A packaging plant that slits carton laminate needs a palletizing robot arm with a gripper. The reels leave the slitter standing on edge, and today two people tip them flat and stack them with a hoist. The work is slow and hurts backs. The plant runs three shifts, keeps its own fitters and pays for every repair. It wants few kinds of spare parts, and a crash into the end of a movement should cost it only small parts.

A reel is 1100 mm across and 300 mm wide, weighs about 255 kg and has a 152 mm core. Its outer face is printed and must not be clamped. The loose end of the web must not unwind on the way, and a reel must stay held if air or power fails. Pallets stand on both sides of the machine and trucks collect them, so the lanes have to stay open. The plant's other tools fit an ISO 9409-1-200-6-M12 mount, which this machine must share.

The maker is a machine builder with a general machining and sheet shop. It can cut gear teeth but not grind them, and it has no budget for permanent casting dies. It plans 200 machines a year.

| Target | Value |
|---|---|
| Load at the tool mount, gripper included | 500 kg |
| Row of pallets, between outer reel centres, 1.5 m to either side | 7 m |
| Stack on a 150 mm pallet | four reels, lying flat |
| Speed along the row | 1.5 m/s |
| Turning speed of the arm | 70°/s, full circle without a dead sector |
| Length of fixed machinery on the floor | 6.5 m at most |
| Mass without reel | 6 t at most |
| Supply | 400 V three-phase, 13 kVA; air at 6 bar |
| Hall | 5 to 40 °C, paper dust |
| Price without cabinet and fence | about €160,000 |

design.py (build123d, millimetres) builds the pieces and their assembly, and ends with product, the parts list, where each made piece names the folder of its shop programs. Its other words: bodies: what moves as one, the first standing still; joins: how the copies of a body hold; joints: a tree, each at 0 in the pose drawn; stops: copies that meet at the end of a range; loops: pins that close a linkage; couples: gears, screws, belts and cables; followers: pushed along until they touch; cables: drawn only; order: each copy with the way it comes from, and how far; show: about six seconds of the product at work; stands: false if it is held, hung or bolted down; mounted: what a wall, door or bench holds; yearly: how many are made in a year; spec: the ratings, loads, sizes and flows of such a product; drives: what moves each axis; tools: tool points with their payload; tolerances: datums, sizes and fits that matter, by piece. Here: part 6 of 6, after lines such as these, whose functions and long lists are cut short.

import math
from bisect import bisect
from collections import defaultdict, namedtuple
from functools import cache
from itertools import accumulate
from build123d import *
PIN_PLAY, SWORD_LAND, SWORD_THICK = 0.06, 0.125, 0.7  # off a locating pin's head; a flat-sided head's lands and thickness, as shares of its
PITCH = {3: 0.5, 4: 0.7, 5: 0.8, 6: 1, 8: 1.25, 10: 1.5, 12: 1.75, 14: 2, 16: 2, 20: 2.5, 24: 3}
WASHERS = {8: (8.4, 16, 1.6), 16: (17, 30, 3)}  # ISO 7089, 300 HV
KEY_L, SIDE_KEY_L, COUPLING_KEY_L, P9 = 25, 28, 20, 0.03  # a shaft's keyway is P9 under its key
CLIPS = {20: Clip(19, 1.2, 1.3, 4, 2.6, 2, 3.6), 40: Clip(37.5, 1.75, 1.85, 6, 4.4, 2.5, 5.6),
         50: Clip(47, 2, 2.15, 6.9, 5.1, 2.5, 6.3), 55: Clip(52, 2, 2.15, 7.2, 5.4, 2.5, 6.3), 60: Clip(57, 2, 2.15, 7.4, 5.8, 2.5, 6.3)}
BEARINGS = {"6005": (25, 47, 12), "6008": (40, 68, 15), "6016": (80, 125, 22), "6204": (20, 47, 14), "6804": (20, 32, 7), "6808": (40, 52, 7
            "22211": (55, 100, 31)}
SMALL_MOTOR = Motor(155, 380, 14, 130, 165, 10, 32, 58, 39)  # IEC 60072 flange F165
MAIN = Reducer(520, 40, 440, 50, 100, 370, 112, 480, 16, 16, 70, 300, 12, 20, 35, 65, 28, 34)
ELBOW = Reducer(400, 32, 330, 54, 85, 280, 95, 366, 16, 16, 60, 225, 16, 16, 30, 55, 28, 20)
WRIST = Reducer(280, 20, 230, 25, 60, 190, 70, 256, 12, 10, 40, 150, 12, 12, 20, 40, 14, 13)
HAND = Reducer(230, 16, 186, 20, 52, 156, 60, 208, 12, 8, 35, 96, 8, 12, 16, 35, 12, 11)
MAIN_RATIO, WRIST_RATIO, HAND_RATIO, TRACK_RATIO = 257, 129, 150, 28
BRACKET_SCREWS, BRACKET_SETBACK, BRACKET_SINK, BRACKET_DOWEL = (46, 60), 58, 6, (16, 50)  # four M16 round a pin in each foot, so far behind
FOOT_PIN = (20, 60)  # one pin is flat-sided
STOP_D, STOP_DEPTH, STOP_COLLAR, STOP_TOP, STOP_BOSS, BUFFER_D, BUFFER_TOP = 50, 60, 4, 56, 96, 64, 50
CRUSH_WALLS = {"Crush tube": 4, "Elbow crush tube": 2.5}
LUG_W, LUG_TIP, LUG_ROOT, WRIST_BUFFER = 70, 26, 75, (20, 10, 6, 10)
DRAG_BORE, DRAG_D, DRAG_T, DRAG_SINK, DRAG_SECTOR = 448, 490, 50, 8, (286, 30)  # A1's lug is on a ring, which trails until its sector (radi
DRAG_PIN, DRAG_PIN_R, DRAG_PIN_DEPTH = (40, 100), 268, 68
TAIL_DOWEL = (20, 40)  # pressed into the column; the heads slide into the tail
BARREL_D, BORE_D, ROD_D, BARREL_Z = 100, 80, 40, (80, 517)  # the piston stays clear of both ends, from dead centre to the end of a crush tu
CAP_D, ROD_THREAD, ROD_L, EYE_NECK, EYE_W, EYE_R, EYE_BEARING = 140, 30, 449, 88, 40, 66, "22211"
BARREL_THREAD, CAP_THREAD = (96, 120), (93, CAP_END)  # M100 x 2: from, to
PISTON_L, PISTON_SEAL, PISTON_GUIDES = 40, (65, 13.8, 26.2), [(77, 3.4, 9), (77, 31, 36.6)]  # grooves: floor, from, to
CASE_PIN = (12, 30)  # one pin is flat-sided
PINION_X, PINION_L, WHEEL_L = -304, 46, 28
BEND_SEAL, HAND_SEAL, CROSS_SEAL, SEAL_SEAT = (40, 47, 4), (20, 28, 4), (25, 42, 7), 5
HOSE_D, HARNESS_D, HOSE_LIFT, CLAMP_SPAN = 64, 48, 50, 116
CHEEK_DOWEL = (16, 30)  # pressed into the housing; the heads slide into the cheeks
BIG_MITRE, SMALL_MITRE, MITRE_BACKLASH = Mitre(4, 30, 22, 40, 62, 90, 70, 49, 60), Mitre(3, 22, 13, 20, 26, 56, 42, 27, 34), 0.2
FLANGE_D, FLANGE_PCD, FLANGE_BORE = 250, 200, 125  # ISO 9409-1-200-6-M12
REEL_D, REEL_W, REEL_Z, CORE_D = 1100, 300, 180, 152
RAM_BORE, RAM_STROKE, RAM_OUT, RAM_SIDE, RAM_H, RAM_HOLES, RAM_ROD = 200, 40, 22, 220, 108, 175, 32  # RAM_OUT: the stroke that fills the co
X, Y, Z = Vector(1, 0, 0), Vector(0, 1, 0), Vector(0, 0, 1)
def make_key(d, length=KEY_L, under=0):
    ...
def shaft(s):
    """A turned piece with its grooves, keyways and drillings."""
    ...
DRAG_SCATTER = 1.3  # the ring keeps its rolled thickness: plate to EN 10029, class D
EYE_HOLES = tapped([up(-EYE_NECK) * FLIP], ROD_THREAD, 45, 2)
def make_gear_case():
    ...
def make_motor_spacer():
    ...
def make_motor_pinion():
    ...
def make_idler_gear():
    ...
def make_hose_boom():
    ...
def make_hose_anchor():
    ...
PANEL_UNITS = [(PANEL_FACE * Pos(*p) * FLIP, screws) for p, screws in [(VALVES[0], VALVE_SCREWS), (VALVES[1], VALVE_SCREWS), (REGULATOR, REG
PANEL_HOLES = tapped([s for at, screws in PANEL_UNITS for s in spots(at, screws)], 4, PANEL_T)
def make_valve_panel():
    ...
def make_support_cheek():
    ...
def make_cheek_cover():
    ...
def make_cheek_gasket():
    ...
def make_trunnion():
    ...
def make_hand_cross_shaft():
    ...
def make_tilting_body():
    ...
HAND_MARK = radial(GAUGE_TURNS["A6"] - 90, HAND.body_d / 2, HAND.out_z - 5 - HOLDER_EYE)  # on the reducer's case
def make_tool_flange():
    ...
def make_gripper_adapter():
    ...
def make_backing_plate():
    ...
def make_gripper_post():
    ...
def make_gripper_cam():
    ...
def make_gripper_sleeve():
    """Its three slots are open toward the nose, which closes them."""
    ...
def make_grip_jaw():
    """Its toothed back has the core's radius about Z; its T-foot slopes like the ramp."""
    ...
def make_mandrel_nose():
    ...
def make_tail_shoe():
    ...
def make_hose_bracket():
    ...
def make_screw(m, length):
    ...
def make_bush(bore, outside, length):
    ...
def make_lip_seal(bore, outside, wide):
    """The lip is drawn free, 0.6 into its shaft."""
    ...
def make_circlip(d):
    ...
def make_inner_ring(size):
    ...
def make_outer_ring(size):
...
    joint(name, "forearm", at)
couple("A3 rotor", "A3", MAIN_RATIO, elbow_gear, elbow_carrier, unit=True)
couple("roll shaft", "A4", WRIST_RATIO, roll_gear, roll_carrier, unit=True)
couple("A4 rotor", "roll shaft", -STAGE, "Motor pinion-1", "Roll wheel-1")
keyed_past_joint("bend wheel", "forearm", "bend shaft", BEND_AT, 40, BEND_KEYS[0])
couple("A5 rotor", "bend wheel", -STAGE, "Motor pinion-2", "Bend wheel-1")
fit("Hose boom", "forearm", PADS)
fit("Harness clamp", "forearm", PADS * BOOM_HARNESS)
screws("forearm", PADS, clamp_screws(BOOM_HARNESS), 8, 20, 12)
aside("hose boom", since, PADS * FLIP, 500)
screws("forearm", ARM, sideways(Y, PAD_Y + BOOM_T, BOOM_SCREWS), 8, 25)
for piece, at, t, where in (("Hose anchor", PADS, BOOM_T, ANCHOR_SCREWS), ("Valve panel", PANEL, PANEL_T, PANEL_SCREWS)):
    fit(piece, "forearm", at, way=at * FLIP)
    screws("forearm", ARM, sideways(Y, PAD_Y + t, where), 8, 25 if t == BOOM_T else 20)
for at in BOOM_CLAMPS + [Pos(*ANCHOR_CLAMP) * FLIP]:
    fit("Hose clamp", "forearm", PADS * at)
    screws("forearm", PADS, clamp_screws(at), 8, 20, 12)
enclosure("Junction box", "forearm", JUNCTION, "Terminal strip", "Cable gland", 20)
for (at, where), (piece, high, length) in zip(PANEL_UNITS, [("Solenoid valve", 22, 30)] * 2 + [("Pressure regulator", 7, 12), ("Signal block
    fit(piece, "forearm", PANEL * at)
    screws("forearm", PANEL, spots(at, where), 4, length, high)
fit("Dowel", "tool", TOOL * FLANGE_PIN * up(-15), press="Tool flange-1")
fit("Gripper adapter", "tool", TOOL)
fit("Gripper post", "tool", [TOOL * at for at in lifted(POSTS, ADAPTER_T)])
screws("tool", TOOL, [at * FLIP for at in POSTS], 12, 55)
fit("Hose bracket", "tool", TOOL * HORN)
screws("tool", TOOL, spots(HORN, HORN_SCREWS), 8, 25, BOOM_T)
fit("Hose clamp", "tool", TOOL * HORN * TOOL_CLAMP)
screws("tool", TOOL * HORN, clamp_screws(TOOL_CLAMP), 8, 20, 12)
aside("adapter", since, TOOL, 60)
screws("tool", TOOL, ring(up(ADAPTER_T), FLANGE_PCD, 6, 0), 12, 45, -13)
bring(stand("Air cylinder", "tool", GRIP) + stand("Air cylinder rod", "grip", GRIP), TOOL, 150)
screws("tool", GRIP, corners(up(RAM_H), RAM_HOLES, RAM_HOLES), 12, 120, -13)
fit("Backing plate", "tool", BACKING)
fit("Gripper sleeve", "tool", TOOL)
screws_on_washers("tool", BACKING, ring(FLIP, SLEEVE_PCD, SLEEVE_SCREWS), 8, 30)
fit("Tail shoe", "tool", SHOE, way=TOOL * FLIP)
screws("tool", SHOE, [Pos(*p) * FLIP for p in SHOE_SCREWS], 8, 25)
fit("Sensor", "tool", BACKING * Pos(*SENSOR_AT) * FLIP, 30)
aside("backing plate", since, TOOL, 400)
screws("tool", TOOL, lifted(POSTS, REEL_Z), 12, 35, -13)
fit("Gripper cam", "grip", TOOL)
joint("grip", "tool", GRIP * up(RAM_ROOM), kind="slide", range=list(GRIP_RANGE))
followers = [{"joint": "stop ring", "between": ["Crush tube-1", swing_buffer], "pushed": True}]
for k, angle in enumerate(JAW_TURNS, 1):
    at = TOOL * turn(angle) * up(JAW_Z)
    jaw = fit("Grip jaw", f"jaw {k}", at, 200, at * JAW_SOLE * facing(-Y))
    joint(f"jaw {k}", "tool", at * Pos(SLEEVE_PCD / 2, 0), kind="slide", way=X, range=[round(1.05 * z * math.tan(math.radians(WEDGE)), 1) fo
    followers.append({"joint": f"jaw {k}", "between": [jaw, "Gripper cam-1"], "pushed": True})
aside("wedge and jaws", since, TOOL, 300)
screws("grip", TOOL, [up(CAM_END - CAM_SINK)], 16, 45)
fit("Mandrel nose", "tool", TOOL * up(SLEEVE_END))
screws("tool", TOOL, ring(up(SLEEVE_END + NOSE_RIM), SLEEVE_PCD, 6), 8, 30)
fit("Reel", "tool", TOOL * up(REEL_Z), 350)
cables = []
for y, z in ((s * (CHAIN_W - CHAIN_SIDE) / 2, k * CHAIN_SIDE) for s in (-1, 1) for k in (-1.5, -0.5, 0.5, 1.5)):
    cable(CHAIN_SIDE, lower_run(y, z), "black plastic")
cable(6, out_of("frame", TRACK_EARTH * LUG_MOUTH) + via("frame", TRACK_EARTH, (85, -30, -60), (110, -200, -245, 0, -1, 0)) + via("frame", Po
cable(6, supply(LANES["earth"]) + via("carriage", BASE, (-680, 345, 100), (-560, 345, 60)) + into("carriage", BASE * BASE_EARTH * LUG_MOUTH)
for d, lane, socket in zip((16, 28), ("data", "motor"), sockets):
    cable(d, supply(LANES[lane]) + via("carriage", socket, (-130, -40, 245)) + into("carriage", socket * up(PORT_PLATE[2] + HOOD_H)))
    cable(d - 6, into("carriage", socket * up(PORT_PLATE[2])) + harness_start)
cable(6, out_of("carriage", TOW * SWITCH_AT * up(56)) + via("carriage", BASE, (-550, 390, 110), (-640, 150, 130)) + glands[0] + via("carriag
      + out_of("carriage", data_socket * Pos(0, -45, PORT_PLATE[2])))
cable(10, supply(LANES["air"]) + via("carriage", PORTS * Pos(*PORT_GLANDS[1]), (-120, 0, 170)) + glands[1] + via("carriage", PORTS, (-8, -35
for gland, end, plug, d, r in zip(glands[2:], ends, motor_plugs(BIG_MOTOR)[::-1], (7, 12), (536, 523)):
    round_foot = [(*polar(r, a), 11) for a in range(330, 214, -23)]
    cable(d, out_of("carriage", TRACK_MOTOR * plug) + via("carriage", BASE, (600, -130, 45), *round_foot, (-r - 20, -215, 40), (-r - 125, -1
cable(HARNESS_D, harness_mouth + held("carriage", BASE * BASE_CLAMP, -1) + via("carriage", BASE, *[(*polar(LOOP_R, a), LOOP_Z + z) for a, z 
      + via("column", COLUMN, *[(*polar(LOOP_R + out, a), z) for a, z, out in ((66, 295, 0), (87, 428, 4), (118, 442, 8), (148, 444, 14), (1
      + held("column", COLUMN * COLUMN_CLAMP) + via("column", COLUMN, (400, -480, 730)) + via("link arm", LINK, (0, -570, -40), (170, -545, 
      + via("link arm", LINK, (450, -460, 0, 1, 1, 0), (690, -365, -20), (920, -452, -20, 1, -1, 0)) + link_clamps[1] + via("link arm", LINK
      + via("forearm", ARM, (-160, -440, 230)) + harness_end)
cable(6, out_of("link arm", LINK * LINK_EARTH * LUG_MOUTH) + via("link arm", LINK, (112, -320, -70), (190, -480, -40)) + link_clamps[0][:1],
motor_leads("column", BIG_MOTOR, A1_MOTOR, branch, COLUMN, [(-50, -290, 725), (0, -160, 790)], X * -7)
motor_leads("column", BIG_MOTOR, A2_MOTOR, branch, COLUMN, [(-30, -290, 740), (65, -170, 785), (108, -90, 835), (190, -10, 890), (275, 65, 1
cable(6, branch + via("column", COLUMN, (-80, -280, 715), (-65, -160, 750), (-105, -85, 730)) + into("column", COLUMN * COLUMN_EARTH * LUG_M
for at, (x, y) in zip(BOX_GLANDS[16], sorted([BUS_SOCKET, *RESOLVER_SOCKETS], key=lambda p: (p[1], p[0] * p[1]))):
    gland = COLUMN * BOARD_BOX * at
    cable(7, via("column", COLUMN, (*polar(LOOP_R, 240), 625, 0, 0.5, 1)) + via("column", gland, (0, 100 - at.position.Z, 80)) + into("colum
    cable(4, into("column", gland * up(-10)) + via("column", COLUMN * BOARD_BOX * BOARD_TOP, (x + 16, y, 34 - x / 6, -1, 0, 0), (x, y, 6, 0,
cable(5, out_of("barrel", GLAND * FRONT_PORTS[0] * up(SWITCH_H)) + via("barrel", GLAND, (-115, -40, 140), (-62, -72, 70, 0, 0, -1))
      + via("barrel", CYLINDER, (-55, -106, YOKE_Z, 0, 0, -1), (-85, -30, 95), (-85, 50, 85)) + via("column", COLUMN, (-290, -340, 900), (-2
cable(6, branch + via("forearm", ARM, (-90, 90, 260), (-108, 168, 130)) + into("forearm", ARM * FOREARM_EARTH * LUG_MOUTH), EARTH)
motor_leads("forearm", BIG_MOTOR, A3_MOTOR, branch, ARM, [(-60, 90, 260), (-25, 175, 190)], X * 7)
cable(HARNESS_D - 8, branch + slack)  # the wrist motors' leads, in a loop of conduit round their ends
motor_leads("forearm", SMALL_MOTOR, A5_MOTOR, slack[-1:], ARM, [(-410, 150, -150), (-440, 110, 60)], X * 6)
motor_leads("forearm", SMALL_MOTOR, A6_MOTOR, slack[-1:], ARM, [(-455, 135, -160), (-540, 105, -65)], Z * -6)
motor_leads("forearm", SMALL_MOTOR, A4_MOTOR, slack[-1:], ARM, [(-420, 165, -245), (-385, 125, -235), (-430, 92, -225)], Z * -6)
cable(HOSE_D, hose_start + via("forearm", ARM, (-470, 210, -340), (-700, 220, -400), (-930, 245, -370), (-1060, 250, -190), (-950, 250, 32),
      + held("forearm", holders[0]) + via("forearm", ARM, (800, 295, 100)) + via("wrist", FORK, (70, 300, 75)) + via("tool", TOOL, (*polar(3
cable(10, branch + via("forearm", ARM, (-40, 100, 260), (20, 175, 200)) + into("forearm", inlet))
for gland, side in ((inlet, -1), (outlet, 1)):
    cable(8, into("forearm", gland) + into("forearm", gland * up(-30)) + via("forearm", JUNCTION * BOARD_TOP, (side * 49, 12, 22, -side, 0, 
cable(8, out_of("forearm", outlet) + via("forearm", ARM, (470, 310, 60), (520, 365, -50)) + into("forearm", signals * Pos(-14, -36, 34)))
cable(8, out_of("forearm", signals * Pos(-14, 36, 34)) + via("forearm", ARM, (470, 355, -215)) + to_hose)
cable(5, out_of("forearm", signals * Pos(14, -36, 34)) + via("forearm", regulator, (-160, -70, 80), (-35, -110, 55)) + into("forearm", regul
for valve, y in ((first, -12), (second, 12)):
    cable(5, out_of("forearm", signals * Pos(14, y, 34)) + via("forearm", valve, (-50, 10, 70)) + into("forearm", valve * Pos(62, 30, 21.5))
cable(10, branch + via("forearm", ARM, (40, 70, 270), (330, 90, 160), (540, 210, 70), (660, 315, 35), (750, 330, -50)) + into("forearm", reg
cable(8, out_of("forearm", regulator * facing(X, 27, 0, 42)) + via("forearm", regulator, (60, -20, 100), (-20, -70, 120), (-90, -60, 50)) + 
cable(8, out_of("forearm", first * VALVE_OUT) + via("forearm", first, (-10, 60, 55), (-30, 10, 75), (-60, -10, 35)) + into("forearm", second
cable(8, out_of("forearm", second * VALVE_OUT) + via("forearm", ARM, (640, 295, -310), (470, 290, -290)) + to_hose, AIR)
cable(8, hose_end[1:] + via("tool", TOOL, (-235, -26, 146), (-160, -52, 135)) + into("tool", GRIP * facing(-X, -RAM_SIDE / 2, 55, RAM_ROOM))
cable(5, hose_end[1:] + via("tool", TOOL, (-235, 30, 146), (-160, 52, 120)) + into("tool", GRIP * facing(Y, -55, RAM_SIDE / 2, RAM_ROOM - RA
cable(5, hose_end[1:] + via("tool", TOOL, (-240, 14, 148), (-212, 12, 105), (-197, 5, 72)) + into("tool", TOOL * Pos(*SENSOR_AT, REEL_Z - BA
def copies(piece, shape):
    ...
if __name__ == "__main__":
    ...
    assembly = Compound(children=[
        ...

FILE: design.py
        *copies("Key 6x6x28", make_key(20, SIDE_KEY_L)),  # Key 6x6x28
        *copies("Circlip 20", make_circlip(20)),  # Circlip 20
        *copies("Idler gear", make_idler_gear()),  # Idler gear
        *copies("Bearing 6204 outer ring", make_outer_ring(BEARINGS["6204"])),  # Bearing 6204 outer ring
        *copies("Bearing 6204 inner ring", make_inner_ring(BEARINGS["6204"])),  # Bearing 6204 inner ring
        *copies("Cheek gasket", make_cheek_gasket()),  # Cheek gasket
        *copies("Cheek cover", make_cheek_cover()),  # Cheek cover
        *copies("Tilting body", make_tilting_body()),  # Tilting body
        *copies("Hand reducer case", make_reducer_case(HAND, 30, HAND_MARK)),  # Hand reducer case
        *copies("Hand reducer carrier", make_reducer_carrier(HAND, 30)),  # Hand reducer carrier
        *copies("Hand reducer input", shaft(HAND_INPUT)),  # Hand reducer input
        *copies("Hand reducer outer ring", make_outer_ring(main_bearing(HAND))),  # Hand reducer outer ring
        *copies("Hand reducer inner ring", make_inner_ring(main_bearing(HAND))),  # Hand reducer inner ring
        *copies("Screw M8x35", make_screw(8, 35)),  # Screw M8x35
        *copies("Trunnion", make_trunnion()),  # Trunnion
        *copies("Hand cross shaft", make_hand_cross_shaft()),  # Hand cross shaft
        *copies("Support cheek", make_support_cheek()),  # Support cheek
        *copies("Trunnion seal", make_lip_seal(80, 100, 10)),  # Trunnion seal
        *copies("Bearing 6016 outer ring", make_outer_ring(BEARINGS["6016"])),  # Bearing 6016 outer ring
        *copies("Bearing 6016 inner ring", make_inner_ring(BEARINGS["6016"])),  # Bearing 6016 inner ring
        *copies("Tool flange", make_tool_flange()),  # Tool flange
        *copies("Gear case", make_gear_case()),  # Gear case
        *copies("Screw M10x90", make_screw(10, 90)),  # Screw M10x90
        *copies("Wrist motor housing", make_motor_housing(SMALL_MOTOR)),  # Wrist motor housing
        *copies("Wrist motor stator", make_motor_ring(SMALL_MOTOR, 0)),  # Wrist motor stator
        *copies("Wrist motor brake", make_motor_ring(SMALL_MOTOR, 1)),  # Wrist motor brake
        *copies("Wrist motor resolver", make_motor_ring(SMALL_MOTOR, 2)),  # Wrist motor resolver
        *copies("Wrist motor rotor", make_motor_rotor(SMALL_MOTOR)),  # Wrist motor rotor
        *copies("Motor pinion", make_motor_pinion()),  # Motor pinion
        *copies("Pinion spacer", make_bush(SMALL_MOTOR.shaft, 37, PINION_X - MOTOR_X)),  # Pinion spacer
        *copies("Motor spacer", make_motor_spacer()),  # Motor spacer
        *copies("Screw M10x30", make_screw(10, 30)),  # Screw M10x30
        *copies("Screw M10x110", make_screw(10, 110)),  # Screw M10x110
        *copies("Hose boom", make_hose_boom()),  # Hose boom
        *copies("Hose anchor", make_hose_anchor()),  # Hose anchor
        *copies("Valve panel", make_valve_panel()),  # Valve panel
        *copies("Junction box", make_enclosure(20)),  # Junction box
        *copies("Terminal strip", make_terminal_strip()),  # Terminal strip
        *copies("Solenoid valve", make_solenoid_valve()),  # Solenoid valve
        *copies("Screw M4x30", make_screw(4, 30)),  # Screw M4x30
        *copies("Pressure regulator", make_pressure_regulator()),  # Pressure regulator
        *copies("Signal block", make_io_block()),  # Signal block
        *copies("Gripper cam", make_gripper_cam()),  # Gripper cam
        *copies("Gripper adapter", make_gripper_adapter()),  # Gripper adapter
        *copies("Gripper post", make_gripper_post()),  # Gripper post
        *copies("Hose bracket", make_hose_bracket()),  # Hose bracket
        *copies("Gripper sleeve", make_gripper_sleeve()),  # Gripper sleeve
        *copies("Mandrel nose", make_mandrel_nose()),  # Mandrel nose
        *copies("Grip jaw", make_grip_jaw()),  # Grip jaw
        *copies("Air cylinder", make_air_cylinder()),  # Air cylinder
        *copies("Air cylinder rod", make_air_cylinder_rod()),  # Air cylinder rod
        *copies("Screw M12x120", make_screw(12, 120)),  # Screw M12x120
        *copies("Backing plate", make_backing_plate()),  # Backing plate
        *copies("Washer M8", make_bush(*WASHERS[8])),  # Washer M8
        *copies("Tail shoe", make_tail_shoe()),  # Tail shoe
        *copies("Reel", make_reel()),  # Reel
    ])

ORANGE, BLACK, GREY, WHITE = "#dd6420 paint", "#1c1c20 paint", "#3d3f46 paint", "#f2f0f2 paint"
IRON, ALLOY, PLATE, STEEL, TOUGH, GEAR_STEEL, TUBE = ("ductile iron", "aluminium A356", "aluminium 6061-T6", "mild steel S235", "alloy steel 42CrMo4",
                                                      "case-hardening steel 16MnCr5", "structural steel S355")
# The iron is grade 500-7, the foundry ages the A356 to T6, and the 42CrMo4 is bought tempered; the names and routes don't say so
MADE = [(STEEL, GREY, ["Track beam", "Cross tie", "Rail seat", "Track foot", "Joint plate", "Pinion guard", "Tow arm", "Reference flag"]),
        (STEEL, "#5c6066 paint", ["Track cover"]),
        (STEEL, "#66758a paint", ["Cable trough"]),
        (STEEL, ORANGE, ["Carriage", "Block pad", "Connector box", "Connector plate", "Slot cover", "Tail shoe", *CRUSH_WALLS]),
        (STEEL, BLACK, ["Front skirt", "Rear skirt", "Loop floor", "Loop drum", "Hose boom", "Hose anchor", "Hose bracket"]),
        (STEEL, WHITE, ["Valve panel"]),
        (STEEL, "#cfc98a paint", ["Skirt clamp"]),
        (IRON, ORANGE, ["Base", "Turntable", "Column", "Column tail", "Link arm", "Wrist housing", "Tilting body"]),
        (IRON, GREY, ["Drive bracket"]),
        (ALLOY, BLACK, ["Gear case"]),
        (ALLOY, ORANGE, ["Forearm", "Drive cheek", "Support cheek", "Cheek cover"]),
        (PLATE, ORANGE, ["Housing lid"]),
        (PLATE, BLACK, ["Motor spacer"]),
        (PLATE, "aluminium", ["Gripper adapter", "Backing plate", "Gripper post"]),
        (STEEL, "blackened steel", ["Mesh shim"]),
        (TUBE, GREY, ["End stop"]),
        (TUBE, BLACK, ["Barrel", "Barrel head", "Bottle clamp"]),
        (TUBE, "blackened steel", ["Stop ring", "Gripper sleeve", "Roll shaft", "Bend shaft"]),
        (TOUGH, "blackened steel", ["Barrel cap", "Rod eye", "Balancer pin", "Stop post", "Tool flange", "Gripper cam", "Bend cross shaft", "Hand cross shaft", "Idler pin"]),
        (TOUGH, "ground steel", ["Hand shaft"]),
        (TOUGH, "chrome", ["Piston rod"]),
        ("steel C45", "blackened steel", ["Cartridge", "Gauge holder", "Piston", "Ring keeper"]),
        ("steel C45", ORANGE, ["Zero post", "Trunnion"]),
        (TOUGH, "steel", ["Motor pinion", "Roll wheel", "Bend wheel", "Side gear", "Idler gear", "Grip jaw"]),
        (GEAR_STEEL, "steel", ["Track pinion"]),
        ("phosphor bronze", "bronze", ["Rod gland"]),
        ("steel C45", "#77766f paint", ["Mandrel nose"]),
        ("rubber NBR", "black rubber", ["Cheek gasket"]),
        ("FR4", "green", ["Resolver board"])]
pieces = {name: {"folder": name.lower().replace(" ", "_"), "material": material, "finish": finish} for material, finish, names in MADE for name in names}
pieces["Skirt strap"] = {**pieces["Skirt clamp"], "finish": BLACK}


def female(holes):
    return [{"male": False, "d": h.d, "pitch": h.pitch, "from": point(h.at), "to": point(h.at, 0, 0, -h.thread)} for h in holes if h.thread]


def thread(d, z0, z1, pitch=None, male=True):
    return [{"male": male, "d": d, "pitch": pitch or PITCH[d], "from": [0, 0, z0], "to": [0, 0, z1]}]


def buy(name, sold_as, material=None, finish=None, kg=None, **more):
    pieces[name] = {"bought": sold_as, **{k: v for k, v in dict(material=material, finish=finish, grams=kg and 1000 * kg, **more).items() if v}}


for name, threads in {"Barrel": thread(BARREL_D, *BARREL_THREAD, 2), "Barrel cap": thread(BARREL_D, *CAP_THREAD, 2, False), "Piston": thread(ROD_THREAD, 0, PISTON_L, 2, False),
                      "Piston rod": thread(ROD_THREAD, -4, -38, 2) + thread(ROD_THREAD, ROD_L + 4, ROD_L + 36, 2), "Rod eye": female(EYE_HOLES)}.items():
    pieces[name]["threads"] = threads
for name in [n for n in places if n.startswith("Screw")]:
    buy(name, "ISO4762 " + name.split()[1], finish="blackened steel")
for name in [n for n in places if n.startswith("Key")]:
    buy(name, f"parallel key DIN6885 A {name.split()[1].replace('x', ' x ')}, steel C45", "steel C45", "steel")
for d, c in CLIPS.items():
    buy(f"Circlip {d}", f"shaft circlip DIN 471 {d} x {c.thick}, groove {c.groove} x {c.slot}", "spring steel", "blackened spring steel", flexible=True)
for size, sizes in BEARINGS.items():
    kind = "sealed and greased spherical roller bearing {}, {} x {} x {}, 125 kN" if size == EYE_BEARING else "sealed ball bearing {} C3, {} x {} x {}"
    for side in ("outer", "inner"):
        buy(f"Bearing {size} {side} ring", kind.format(size, *sizes), "bearing steel", "ground steel")
for kind, sold_as, masses in (("Main", "servo motor 10 kW 400 V 3000 rpm, 64 N m at standstill, 190 N m peak, with 24 V brake and resolver", (12, 19, 5, 0.5, 13)),
                              ("Wrist", "servo motor 3.1 kW 400 V 3000 rpm, 20 N m at standstill, 61 N m peak, with 24 V brake and resolver", (6, 9.5, 2.5, 0.5, 5.5))):
    for part, material, finish, kg in zip(("housing", "stator", "brake", "resolver", "rotor"), ("aluminium", "copper", "steel", "steel", "steel"), (BLACK, "copper", "zinc steel", "brass", "steel"), masses):
        buy(f"{kind} motor {part}", sold_as, material, finish, kg)
for kind, r, rating, masses in (("Main", MAIN, f"{MAIN_RATIO} to 1, 13000 N m, 32000 N m peak, tapered rollers for 45000 N m of tilt", (60, 56, 3, 7, 3.2, 2.8, 14)),
                                ("Elbow", ELBOW, f"{MAIN_RATIO} to 1, 12000 N m, 30000 N m peak", (37, 38, 3, 2.2, 1, 1.5, 8)),
                                ("Roll", WRIST, f"hollow, {WRIST_RATIO} to 1, 3700 N m, 9300 N m peak", (11, 13, 2, 0.6, 0.3)),
                                ("Bend", WRIST, f"{WRIST_RATIO} to 1, 3700 N m, 9300 N m peak", (11, 16, 0.6, 0.6, 0.3)),
                                ("Hand", HAND, f"{HAND_RATIO} to 1, 1600 N m, 4000 N m peak", (6, 9, 1, 0.3, 0.2))):
    for part, kg in zip(("case", "carrier", "input", "outer ring", "inner ring", "crank", "disc"), masses):
        buy(f"{kind} reducer {part}", f"sealed cycloidal reducer with main bearings, {rating}", "alloy steel", {"case": ORANGE, "carrier": "steel"}.get(part, "ground steel"), kg,
            threads=part == "carrier" and female(carrier_threads(r)))
for part, finish, kg, holes in (("case", BLACK, 24, GEARBOX_THREADS), ("output", "steel", 10, GEARBOX_OUT_THREADS), ("input", "ground steel", 3, [])):
    buy(f"Track gearbox {part}", f"planetary gearbox with output flange, {TRACK_RATIO} to 1, 1300 N m, 2600 N m peak", "alloy steel", finish, kg, threads=female(holes))
buy("Wrist buffer", "stop buffer {} x {} with M{} stud".format(*WRIST_BUFFER), "polyurethane", "black rubber", threads=thread(WRIST_BUFFER[2], 0, -WRIST_BUFFER[3]))
buy("Track buffer", "hydraulic shock absorber 64 x 150 stroke with square flange, 5650 J", "steel", "blackened steel", 5.8)
buy("Chain end", "end link for an energy chain 180 x 50", "PA6", "black plastic")
buy("Energy chain", "energy chain 180 x 50, radius 200, 61 links with one end link, self-supporting over 2 m", "PA6", "black plastic", 8)
for name, m in (("Large mitre gear", BIG_MITRE), ("Small mitre gear", SMALL_MITRE)):
    buy(name, f"hardened mitre bevel gear, module {m.module}, {m.teeth} teeth, bore {m.bore} with keyway", "alloy steel", "steel")
for name, kg in (("Air cylinder", 11), ("Air cylinder rod", 3.3)):
    buy(name, "short-stroke air cylinder 200 x 40 with long rod and position switches, springs extend 12000 N at half stroke, 6 bar retracts", "aluminium", "aluminium", kg)
pieces["Air cylinder rod"].update(material="steel", finish="chrome", threads=female(RAM_THREAD))
buy("Rail", "profile rail and carriage 55, long, 5400 long, 140 kN", "bearing steel", "ground steel", 81)
buy("Guide block", "profile rail and carriage 55, long, 5400 long, 140 kN", "bearing steel", "ground steel", 5.5, threads=female(BLOCK_THREADS))
buy("Rack", "hardened and ground gear rack, module 5, 49 x 50, cut to 3958 and drilled to order", "steel C45", "blackened steel", 66)
buy("Button screw", "ISO7380 M6x16", finish="zinc steel")
buy("Short button screw", "ISO7380 M6x12", finish="zinc steel")
buy("Clinch nut", "CLINCH M6")
buy("Lock nut", "ISO4035 M10x1")
buy("Foot bolt", "ISO4017 M24x90", finish="blackened steel")
buy("Foot washer", "ISO7089 M24", finish="blackened steel")
buy("Foot pin", "ISO2338 {}x{}".format(*FOOT_PIN))
for name, (d, length) in (("Sword pin", FOOT_PIN), ("Drive sword pin", BRACKET_DOWEL), ("Case sword pin", CASE_PIN)):
    buy(name, f"flat-sided locating pin {d} m6 x {length}, head {d - PIN_PLAY:g} with lands of {SWORD_LAND * d:g}", "steel", "ground steel")
buy("Dowel", "ISO2338 {}x{}".format(*CASE_PIN))
buy("Drive dowel", "ISO2338 {}x{}".format(*BRACKET_DOWEL))
buy("Stop pin", "hardened dowel pin ISO 8734, {} m6 x {}".format(*DRAG_PIN), "bearing steel", "ground steel")
for m in WASHERS:
    buy(f"Washer M{m}", f"ISO7089 M{m}", finish="blackened steel")
for name, (d, length) in (("Tail dowel", TAIL_DOWEL), ("Cheek dowel", CHEEK_DOWEL)):
    buy(name, f"hardened locating pin {d} m6 x {length}, round head {d - PIN_PLAY:g}", "steel", "ground steel")
buy("Cable lug", "crimp ring terminal M8, 10 mm2", "copper", "nickel")
buy("Stop buffer", f"polyurethane buffer sleeve {STOP_D} x {BUFFER_D} x {BUFFER_TOP - STOP_COLLAR}, 95 Shore A", "polyurethane", "black rubber")
buy("End washer", "shaft end washer 6.4 x 28 x 2", "steel", "zinc steel")
buy("Edge guard", "self-clamping edge protection profile for 3 sheet, cut to 780", "rubber EPDM", "black rubber")
buy("Hole plug", "blanking plug for a 16 hole", "rubber", "black rubber")
buy("Screw plug", "cone-seat screw plug M8, hexagon socket", "steel", "zinc steel", threads=thread(8, 0, -8))
buy("Gauge cartridge", "zeroing gauge cartridge M8 with feeler and cap", "steel", "zinc steel", threads=thread(8, 0, -8))
buy("Breather", "breather with oil trap, M8", "steel", "zinc steel", 0.04, threads=thread(8, 0, -8))
buy("Accumulator", "nitrogen bladder accumulator 4 l, 330 bar, M22 x 1.5 with sealing ring", "steel", BLACK, 12, threads=thread(22, 0, -14, 1.5))
buy("Filling valve", "non-return filling valve with shut-off, M14 x 1.5, 400 bar", "steel", "zinc steel", threads=thread(14, 0, -10, 1.5))
buy("Pressure gauge", "pressure gauge 63, 0 to 400 bar, M14 x 1.5", "stainless steel", "stainless steel", 0.2, threads=thread(14, 0, -10, 1.5))
buy("Pressure switch", "pressure switch M14 x 1.5, 400 bar, opens under 110 bar, 24 V 20 mA", "steel", "zinc steel", 0.1, threads=thread(14, 0, -10, 1.5))
buy("Bursting disc", "bursting disc plug M14 x 1.5, 300 bar", "stainless steel", "stainless steel", threads=thread(14, 0, -10, 1.5))
buy("Rack oiler", "automatic lubricator 125 ml, M10 x 1", "PA6", "black plastic", 0.2, threads=thread(10, 0, -9, 1))
buy("Sensor", "photoelectric proximity switch M18 x 1, 24 V 20 mA", "brass", "nickel", 0.06, threads=thread(18, 0, -17, 1))
buy("Cable gland", "brass cable gland M20 x 1.5", "brass", "nickel", threads=thread(20, 0, -6, 1.5))
buy("Small gland", "brass cable gland M16 x 1.5, for 4 to 8", "brass", "nickel", threads=thread(16, 0, -6, 1.5))
buy("Heavy connector", "heavy-duty modular connector 24 B, housing with coded hood, 690 V 100 A", "aluminium", "grey paint", 0.7)
buy("Hose clamp", f"hinged conduit holder {HOSE_D}", "PA6", "black plastic")

buy("Harness clamp", f"hinged conduit holder {HARNESS_D}", "PA6", "black plastic")
for name, m in (("Enclosure", 16), ("Junction box", 20)):
    buy(name, f"die-cast enclosure 200 x 140 x 76, IP65, with {len(BOX_GLANDS[m])} entries M{m}", "aluminium", "#55565f paint", 1.4, threads=female(enclosure_threads(m)))
buy("Enclosure lid", "lid with gasket for a die-cast enclosure 200 x 140", "aluminium", "#55565f paint", 0.3)
buy("Standoff", "hexagon standoff M3 x 10, male and female", "brass", "brass", threads=thread(3, 0, -5) + thread(3, 10, 3, male=False))
buy("Terminal strip", "plug-in terminal field, 24 poles, 800 V 57 A", "PA6", "grey plastic", 0.4)
buy("Solenoid valve", "pneumatic solenoid valve 3/2, normally closed, G1/4, 24 V DC 3 W, with push-in fittings", "aluminium", "black plastic", 0.25)
buy("Pressure regulator", "pressure regulator G1/4, 10 bar, with gauge and pressure switch", "aluminium", WHITE, 0.6)
buy("Signal block", "sensor and valve distributor, 8 x M12, 24 V 4 A", "PA6", "#55565f plastic", 0.2)
buy("Coupling", "keyed shaft coupling 32 to 20, 120 N m", "steel", "blackened steel", threads=female(COUPLING_THREAD))
buy("Set screw", "ISO4026 M6x20", finish="blackened steel")
buy("Steady bush", "oil-filled sintered bush 20 F7 x 25 x 25", "bronze", "bronze")
buy("Pinion spacer", "ground spacer ring 32 x 37 x 20", "steel", "ground steel")
buy("Rod seal", "polyurethane rod seal 40 x 50 x 7, 400 bar", "rubber", "black rubber")
buy("Rod wiper", "rod wiper seal 40 x 50 x 5, NBR in a steel case", "rubber", "black rubber")
buy("Piston seal", "polyurethane piston seal 80 x 65 x 12 with back-up ring, 400 bar", "rubber", "black rubber")
buy("Guide band", "guide tape 5.5 x 1.5 of bronze-filled PTFE, cut for an 80 bore", "PTFE", "#6b5a45 plastic", flexible=True)
buy("Roll shaft seal", "rotary shaft seal 60 x 80 x 8, type A, FKM", "rubber", "black rubber")
buy("Trunnion seal", "rotary shaft seal 80 x 100 x 10, type A, FKM", "rubber", "black rubber")
for name, sizes in (("Bend shaft seal", BEND_SEAL), ("Hand shaft seal", HAND_SEAL), ("Cross shaft seal", CROSS_SEAL)):
    buy(name, "rotary shaft seal {} x {} x {}, type A, FKM".format(*sizes), "rubber", "black rubber")
buy("Cap ring", "ORING 89.5x3", "rubber NBR")
buy("Lid ring", "ORING 184.5x3", "rubber NBR")
buy("Reel", "reel of carton laminate, 1100 x 300 on a 152 core", "card", "#cdbcc0 paper", 255, prop=True)


def drive(name, by, rated, peak, speed, **more):
    return {"joint": name, "by": by, "rated": rated, "peak": peak, "speed": speed, "brake": True, **more}


def stop(name, end, *between):
    return {"joint": name, "at": next(j for j in joints if j["name"] == name)["range"][end], "between": list(between)}


OVER_PALLET = {"track": 1700, "A1": 185, "A2": 50, "A3": 35, "A4": 0, "A5": -23, "A6": 60}

product = {
    "name": "Six-axis reel palletizing robot on a floor track",
    "yearly": 200,
    "pieces": pieces,
    "bodies": dict(bodies),
    "joins": joins,
    "joints": joints,
    "couples": couples,
    "followers": followers,
    "loops": [*loops, {"between": ["rod", "link arm"], "at": list(CRANK), "axis": heading(LINK, Y)}],
    "stops": [stop("track", 0, "Carriage-1", "Track buffer-1"), stop("track", 1, "Carriage-1", "Track buffer-2"),
              stop("stop ring", 0, "Stop ring-1", "Stop pin-1"), stop("stop ring", 1, "Stop ring-1", "Stop pin-2"),
              stop("A2", 0, "Crush tube-3", "Stop buffer-2"), stop("A2", 1, "Crush tube-4", "Stop buffer-2"),
              stop("A3", 0, "Elbow crush tube-1", "Stop buffer-3"), stop("A3", 1, "Elbow crush tube-2", "Stop buffer-3"),
              stop("grip", 0, "Air cylinder rod-1", "Air cylinder-1"), stop("grip", 1, "Air cylinder rod-1", "Air cylinder-1")],
    # standstill torque x ratio x 0.8 (the track: 0.9), or the reducer's rating where that is lower.
    # With 500 kg in the gripper and the forearm level, A3 holds 11.1 kN m. A2 holds 28.6 less the counterbalance's 16.5 at full reach, 11.2 upright and 11.7 leaning back.
    # The A6 motor turns with A4 as well as with A5
    "drives": [drive("track", track_drive, 9600, 19000, 1500), drive("A1", a1_drive, 13000, 32000, 70), drive("A2", a2_drive, 13000, 32000, 70), drive("A3", a3_drive, 12000, 30000, 70),
               drive("A4", a4_drive, 3700, 9300, 77), drive("A5", a5_drive, 3700, 9300, 77, **{"with": "A4"}), drive("A6", a6_drive, 1600, 4000, 120, **{"with": "A5"}),
               drive("grip", ["Air cylinder-1", "Air cylinder rod-1"], 12000, 12000, 60, brake=False)],
    "tools": [{"on": "Tool flange-1", "at": point(TOOL, 0, 0, REEL_Z + REEL_W / 2), "payload_kg": 500}],
    "cables": cables,
    "order": order,
    "show": [{"move": {"track": 900, "A1": 90, "A2": 15, "A3": 10, "A4": 35, "A5": -15, "A6": -60}, "seconds": 1.5},
             {"move": {**OVER_PALLET, "grip": 0}, "seconds": 1.6},
             {"move": {**OVER_PALLET, "grip": -RAM_OUT}, "seconds": 0.4},
             {"move": {**OVER_PALLET, "grip": 0}, "seconds": 0.4},
             {"move": {"track": 0, "A1": 0, "A2": 0, "A3": 0, "A4": 0, "A5": 0, "A6": 0}, "seconds": 2.8}],
    "tolerances": {"Stop ring": {"datums": [[-(DRAG_BORE + DRAG_D) / 4, 0, 0]], "features": [{"at": [-(DRAG_BORE + DRAG_D) / 4, 0, DRAG_T], "place": DRAG_SCATTER}]}},
    "stands": False,
    "mounted": [f"Track foot-{k + 1}" for k in range(len(places["Track foot"]))],
    # 2350 kg for the arm; estimates for the gripper (70), the carriage with its drive (600) and 5.4 m of track (1890)
    "spec": {"grams": 4910000, "volts": 400, "watts": 13000, "mates": [["Tool flange-1", f"PCD {FLANGE_PCD}"]],
             "loads": [{"in": "Barrel-1", "bar": 300}, {"on": "Tool flange-1", "newtons": 4900, "way": [0, 0, -1]}]},
}
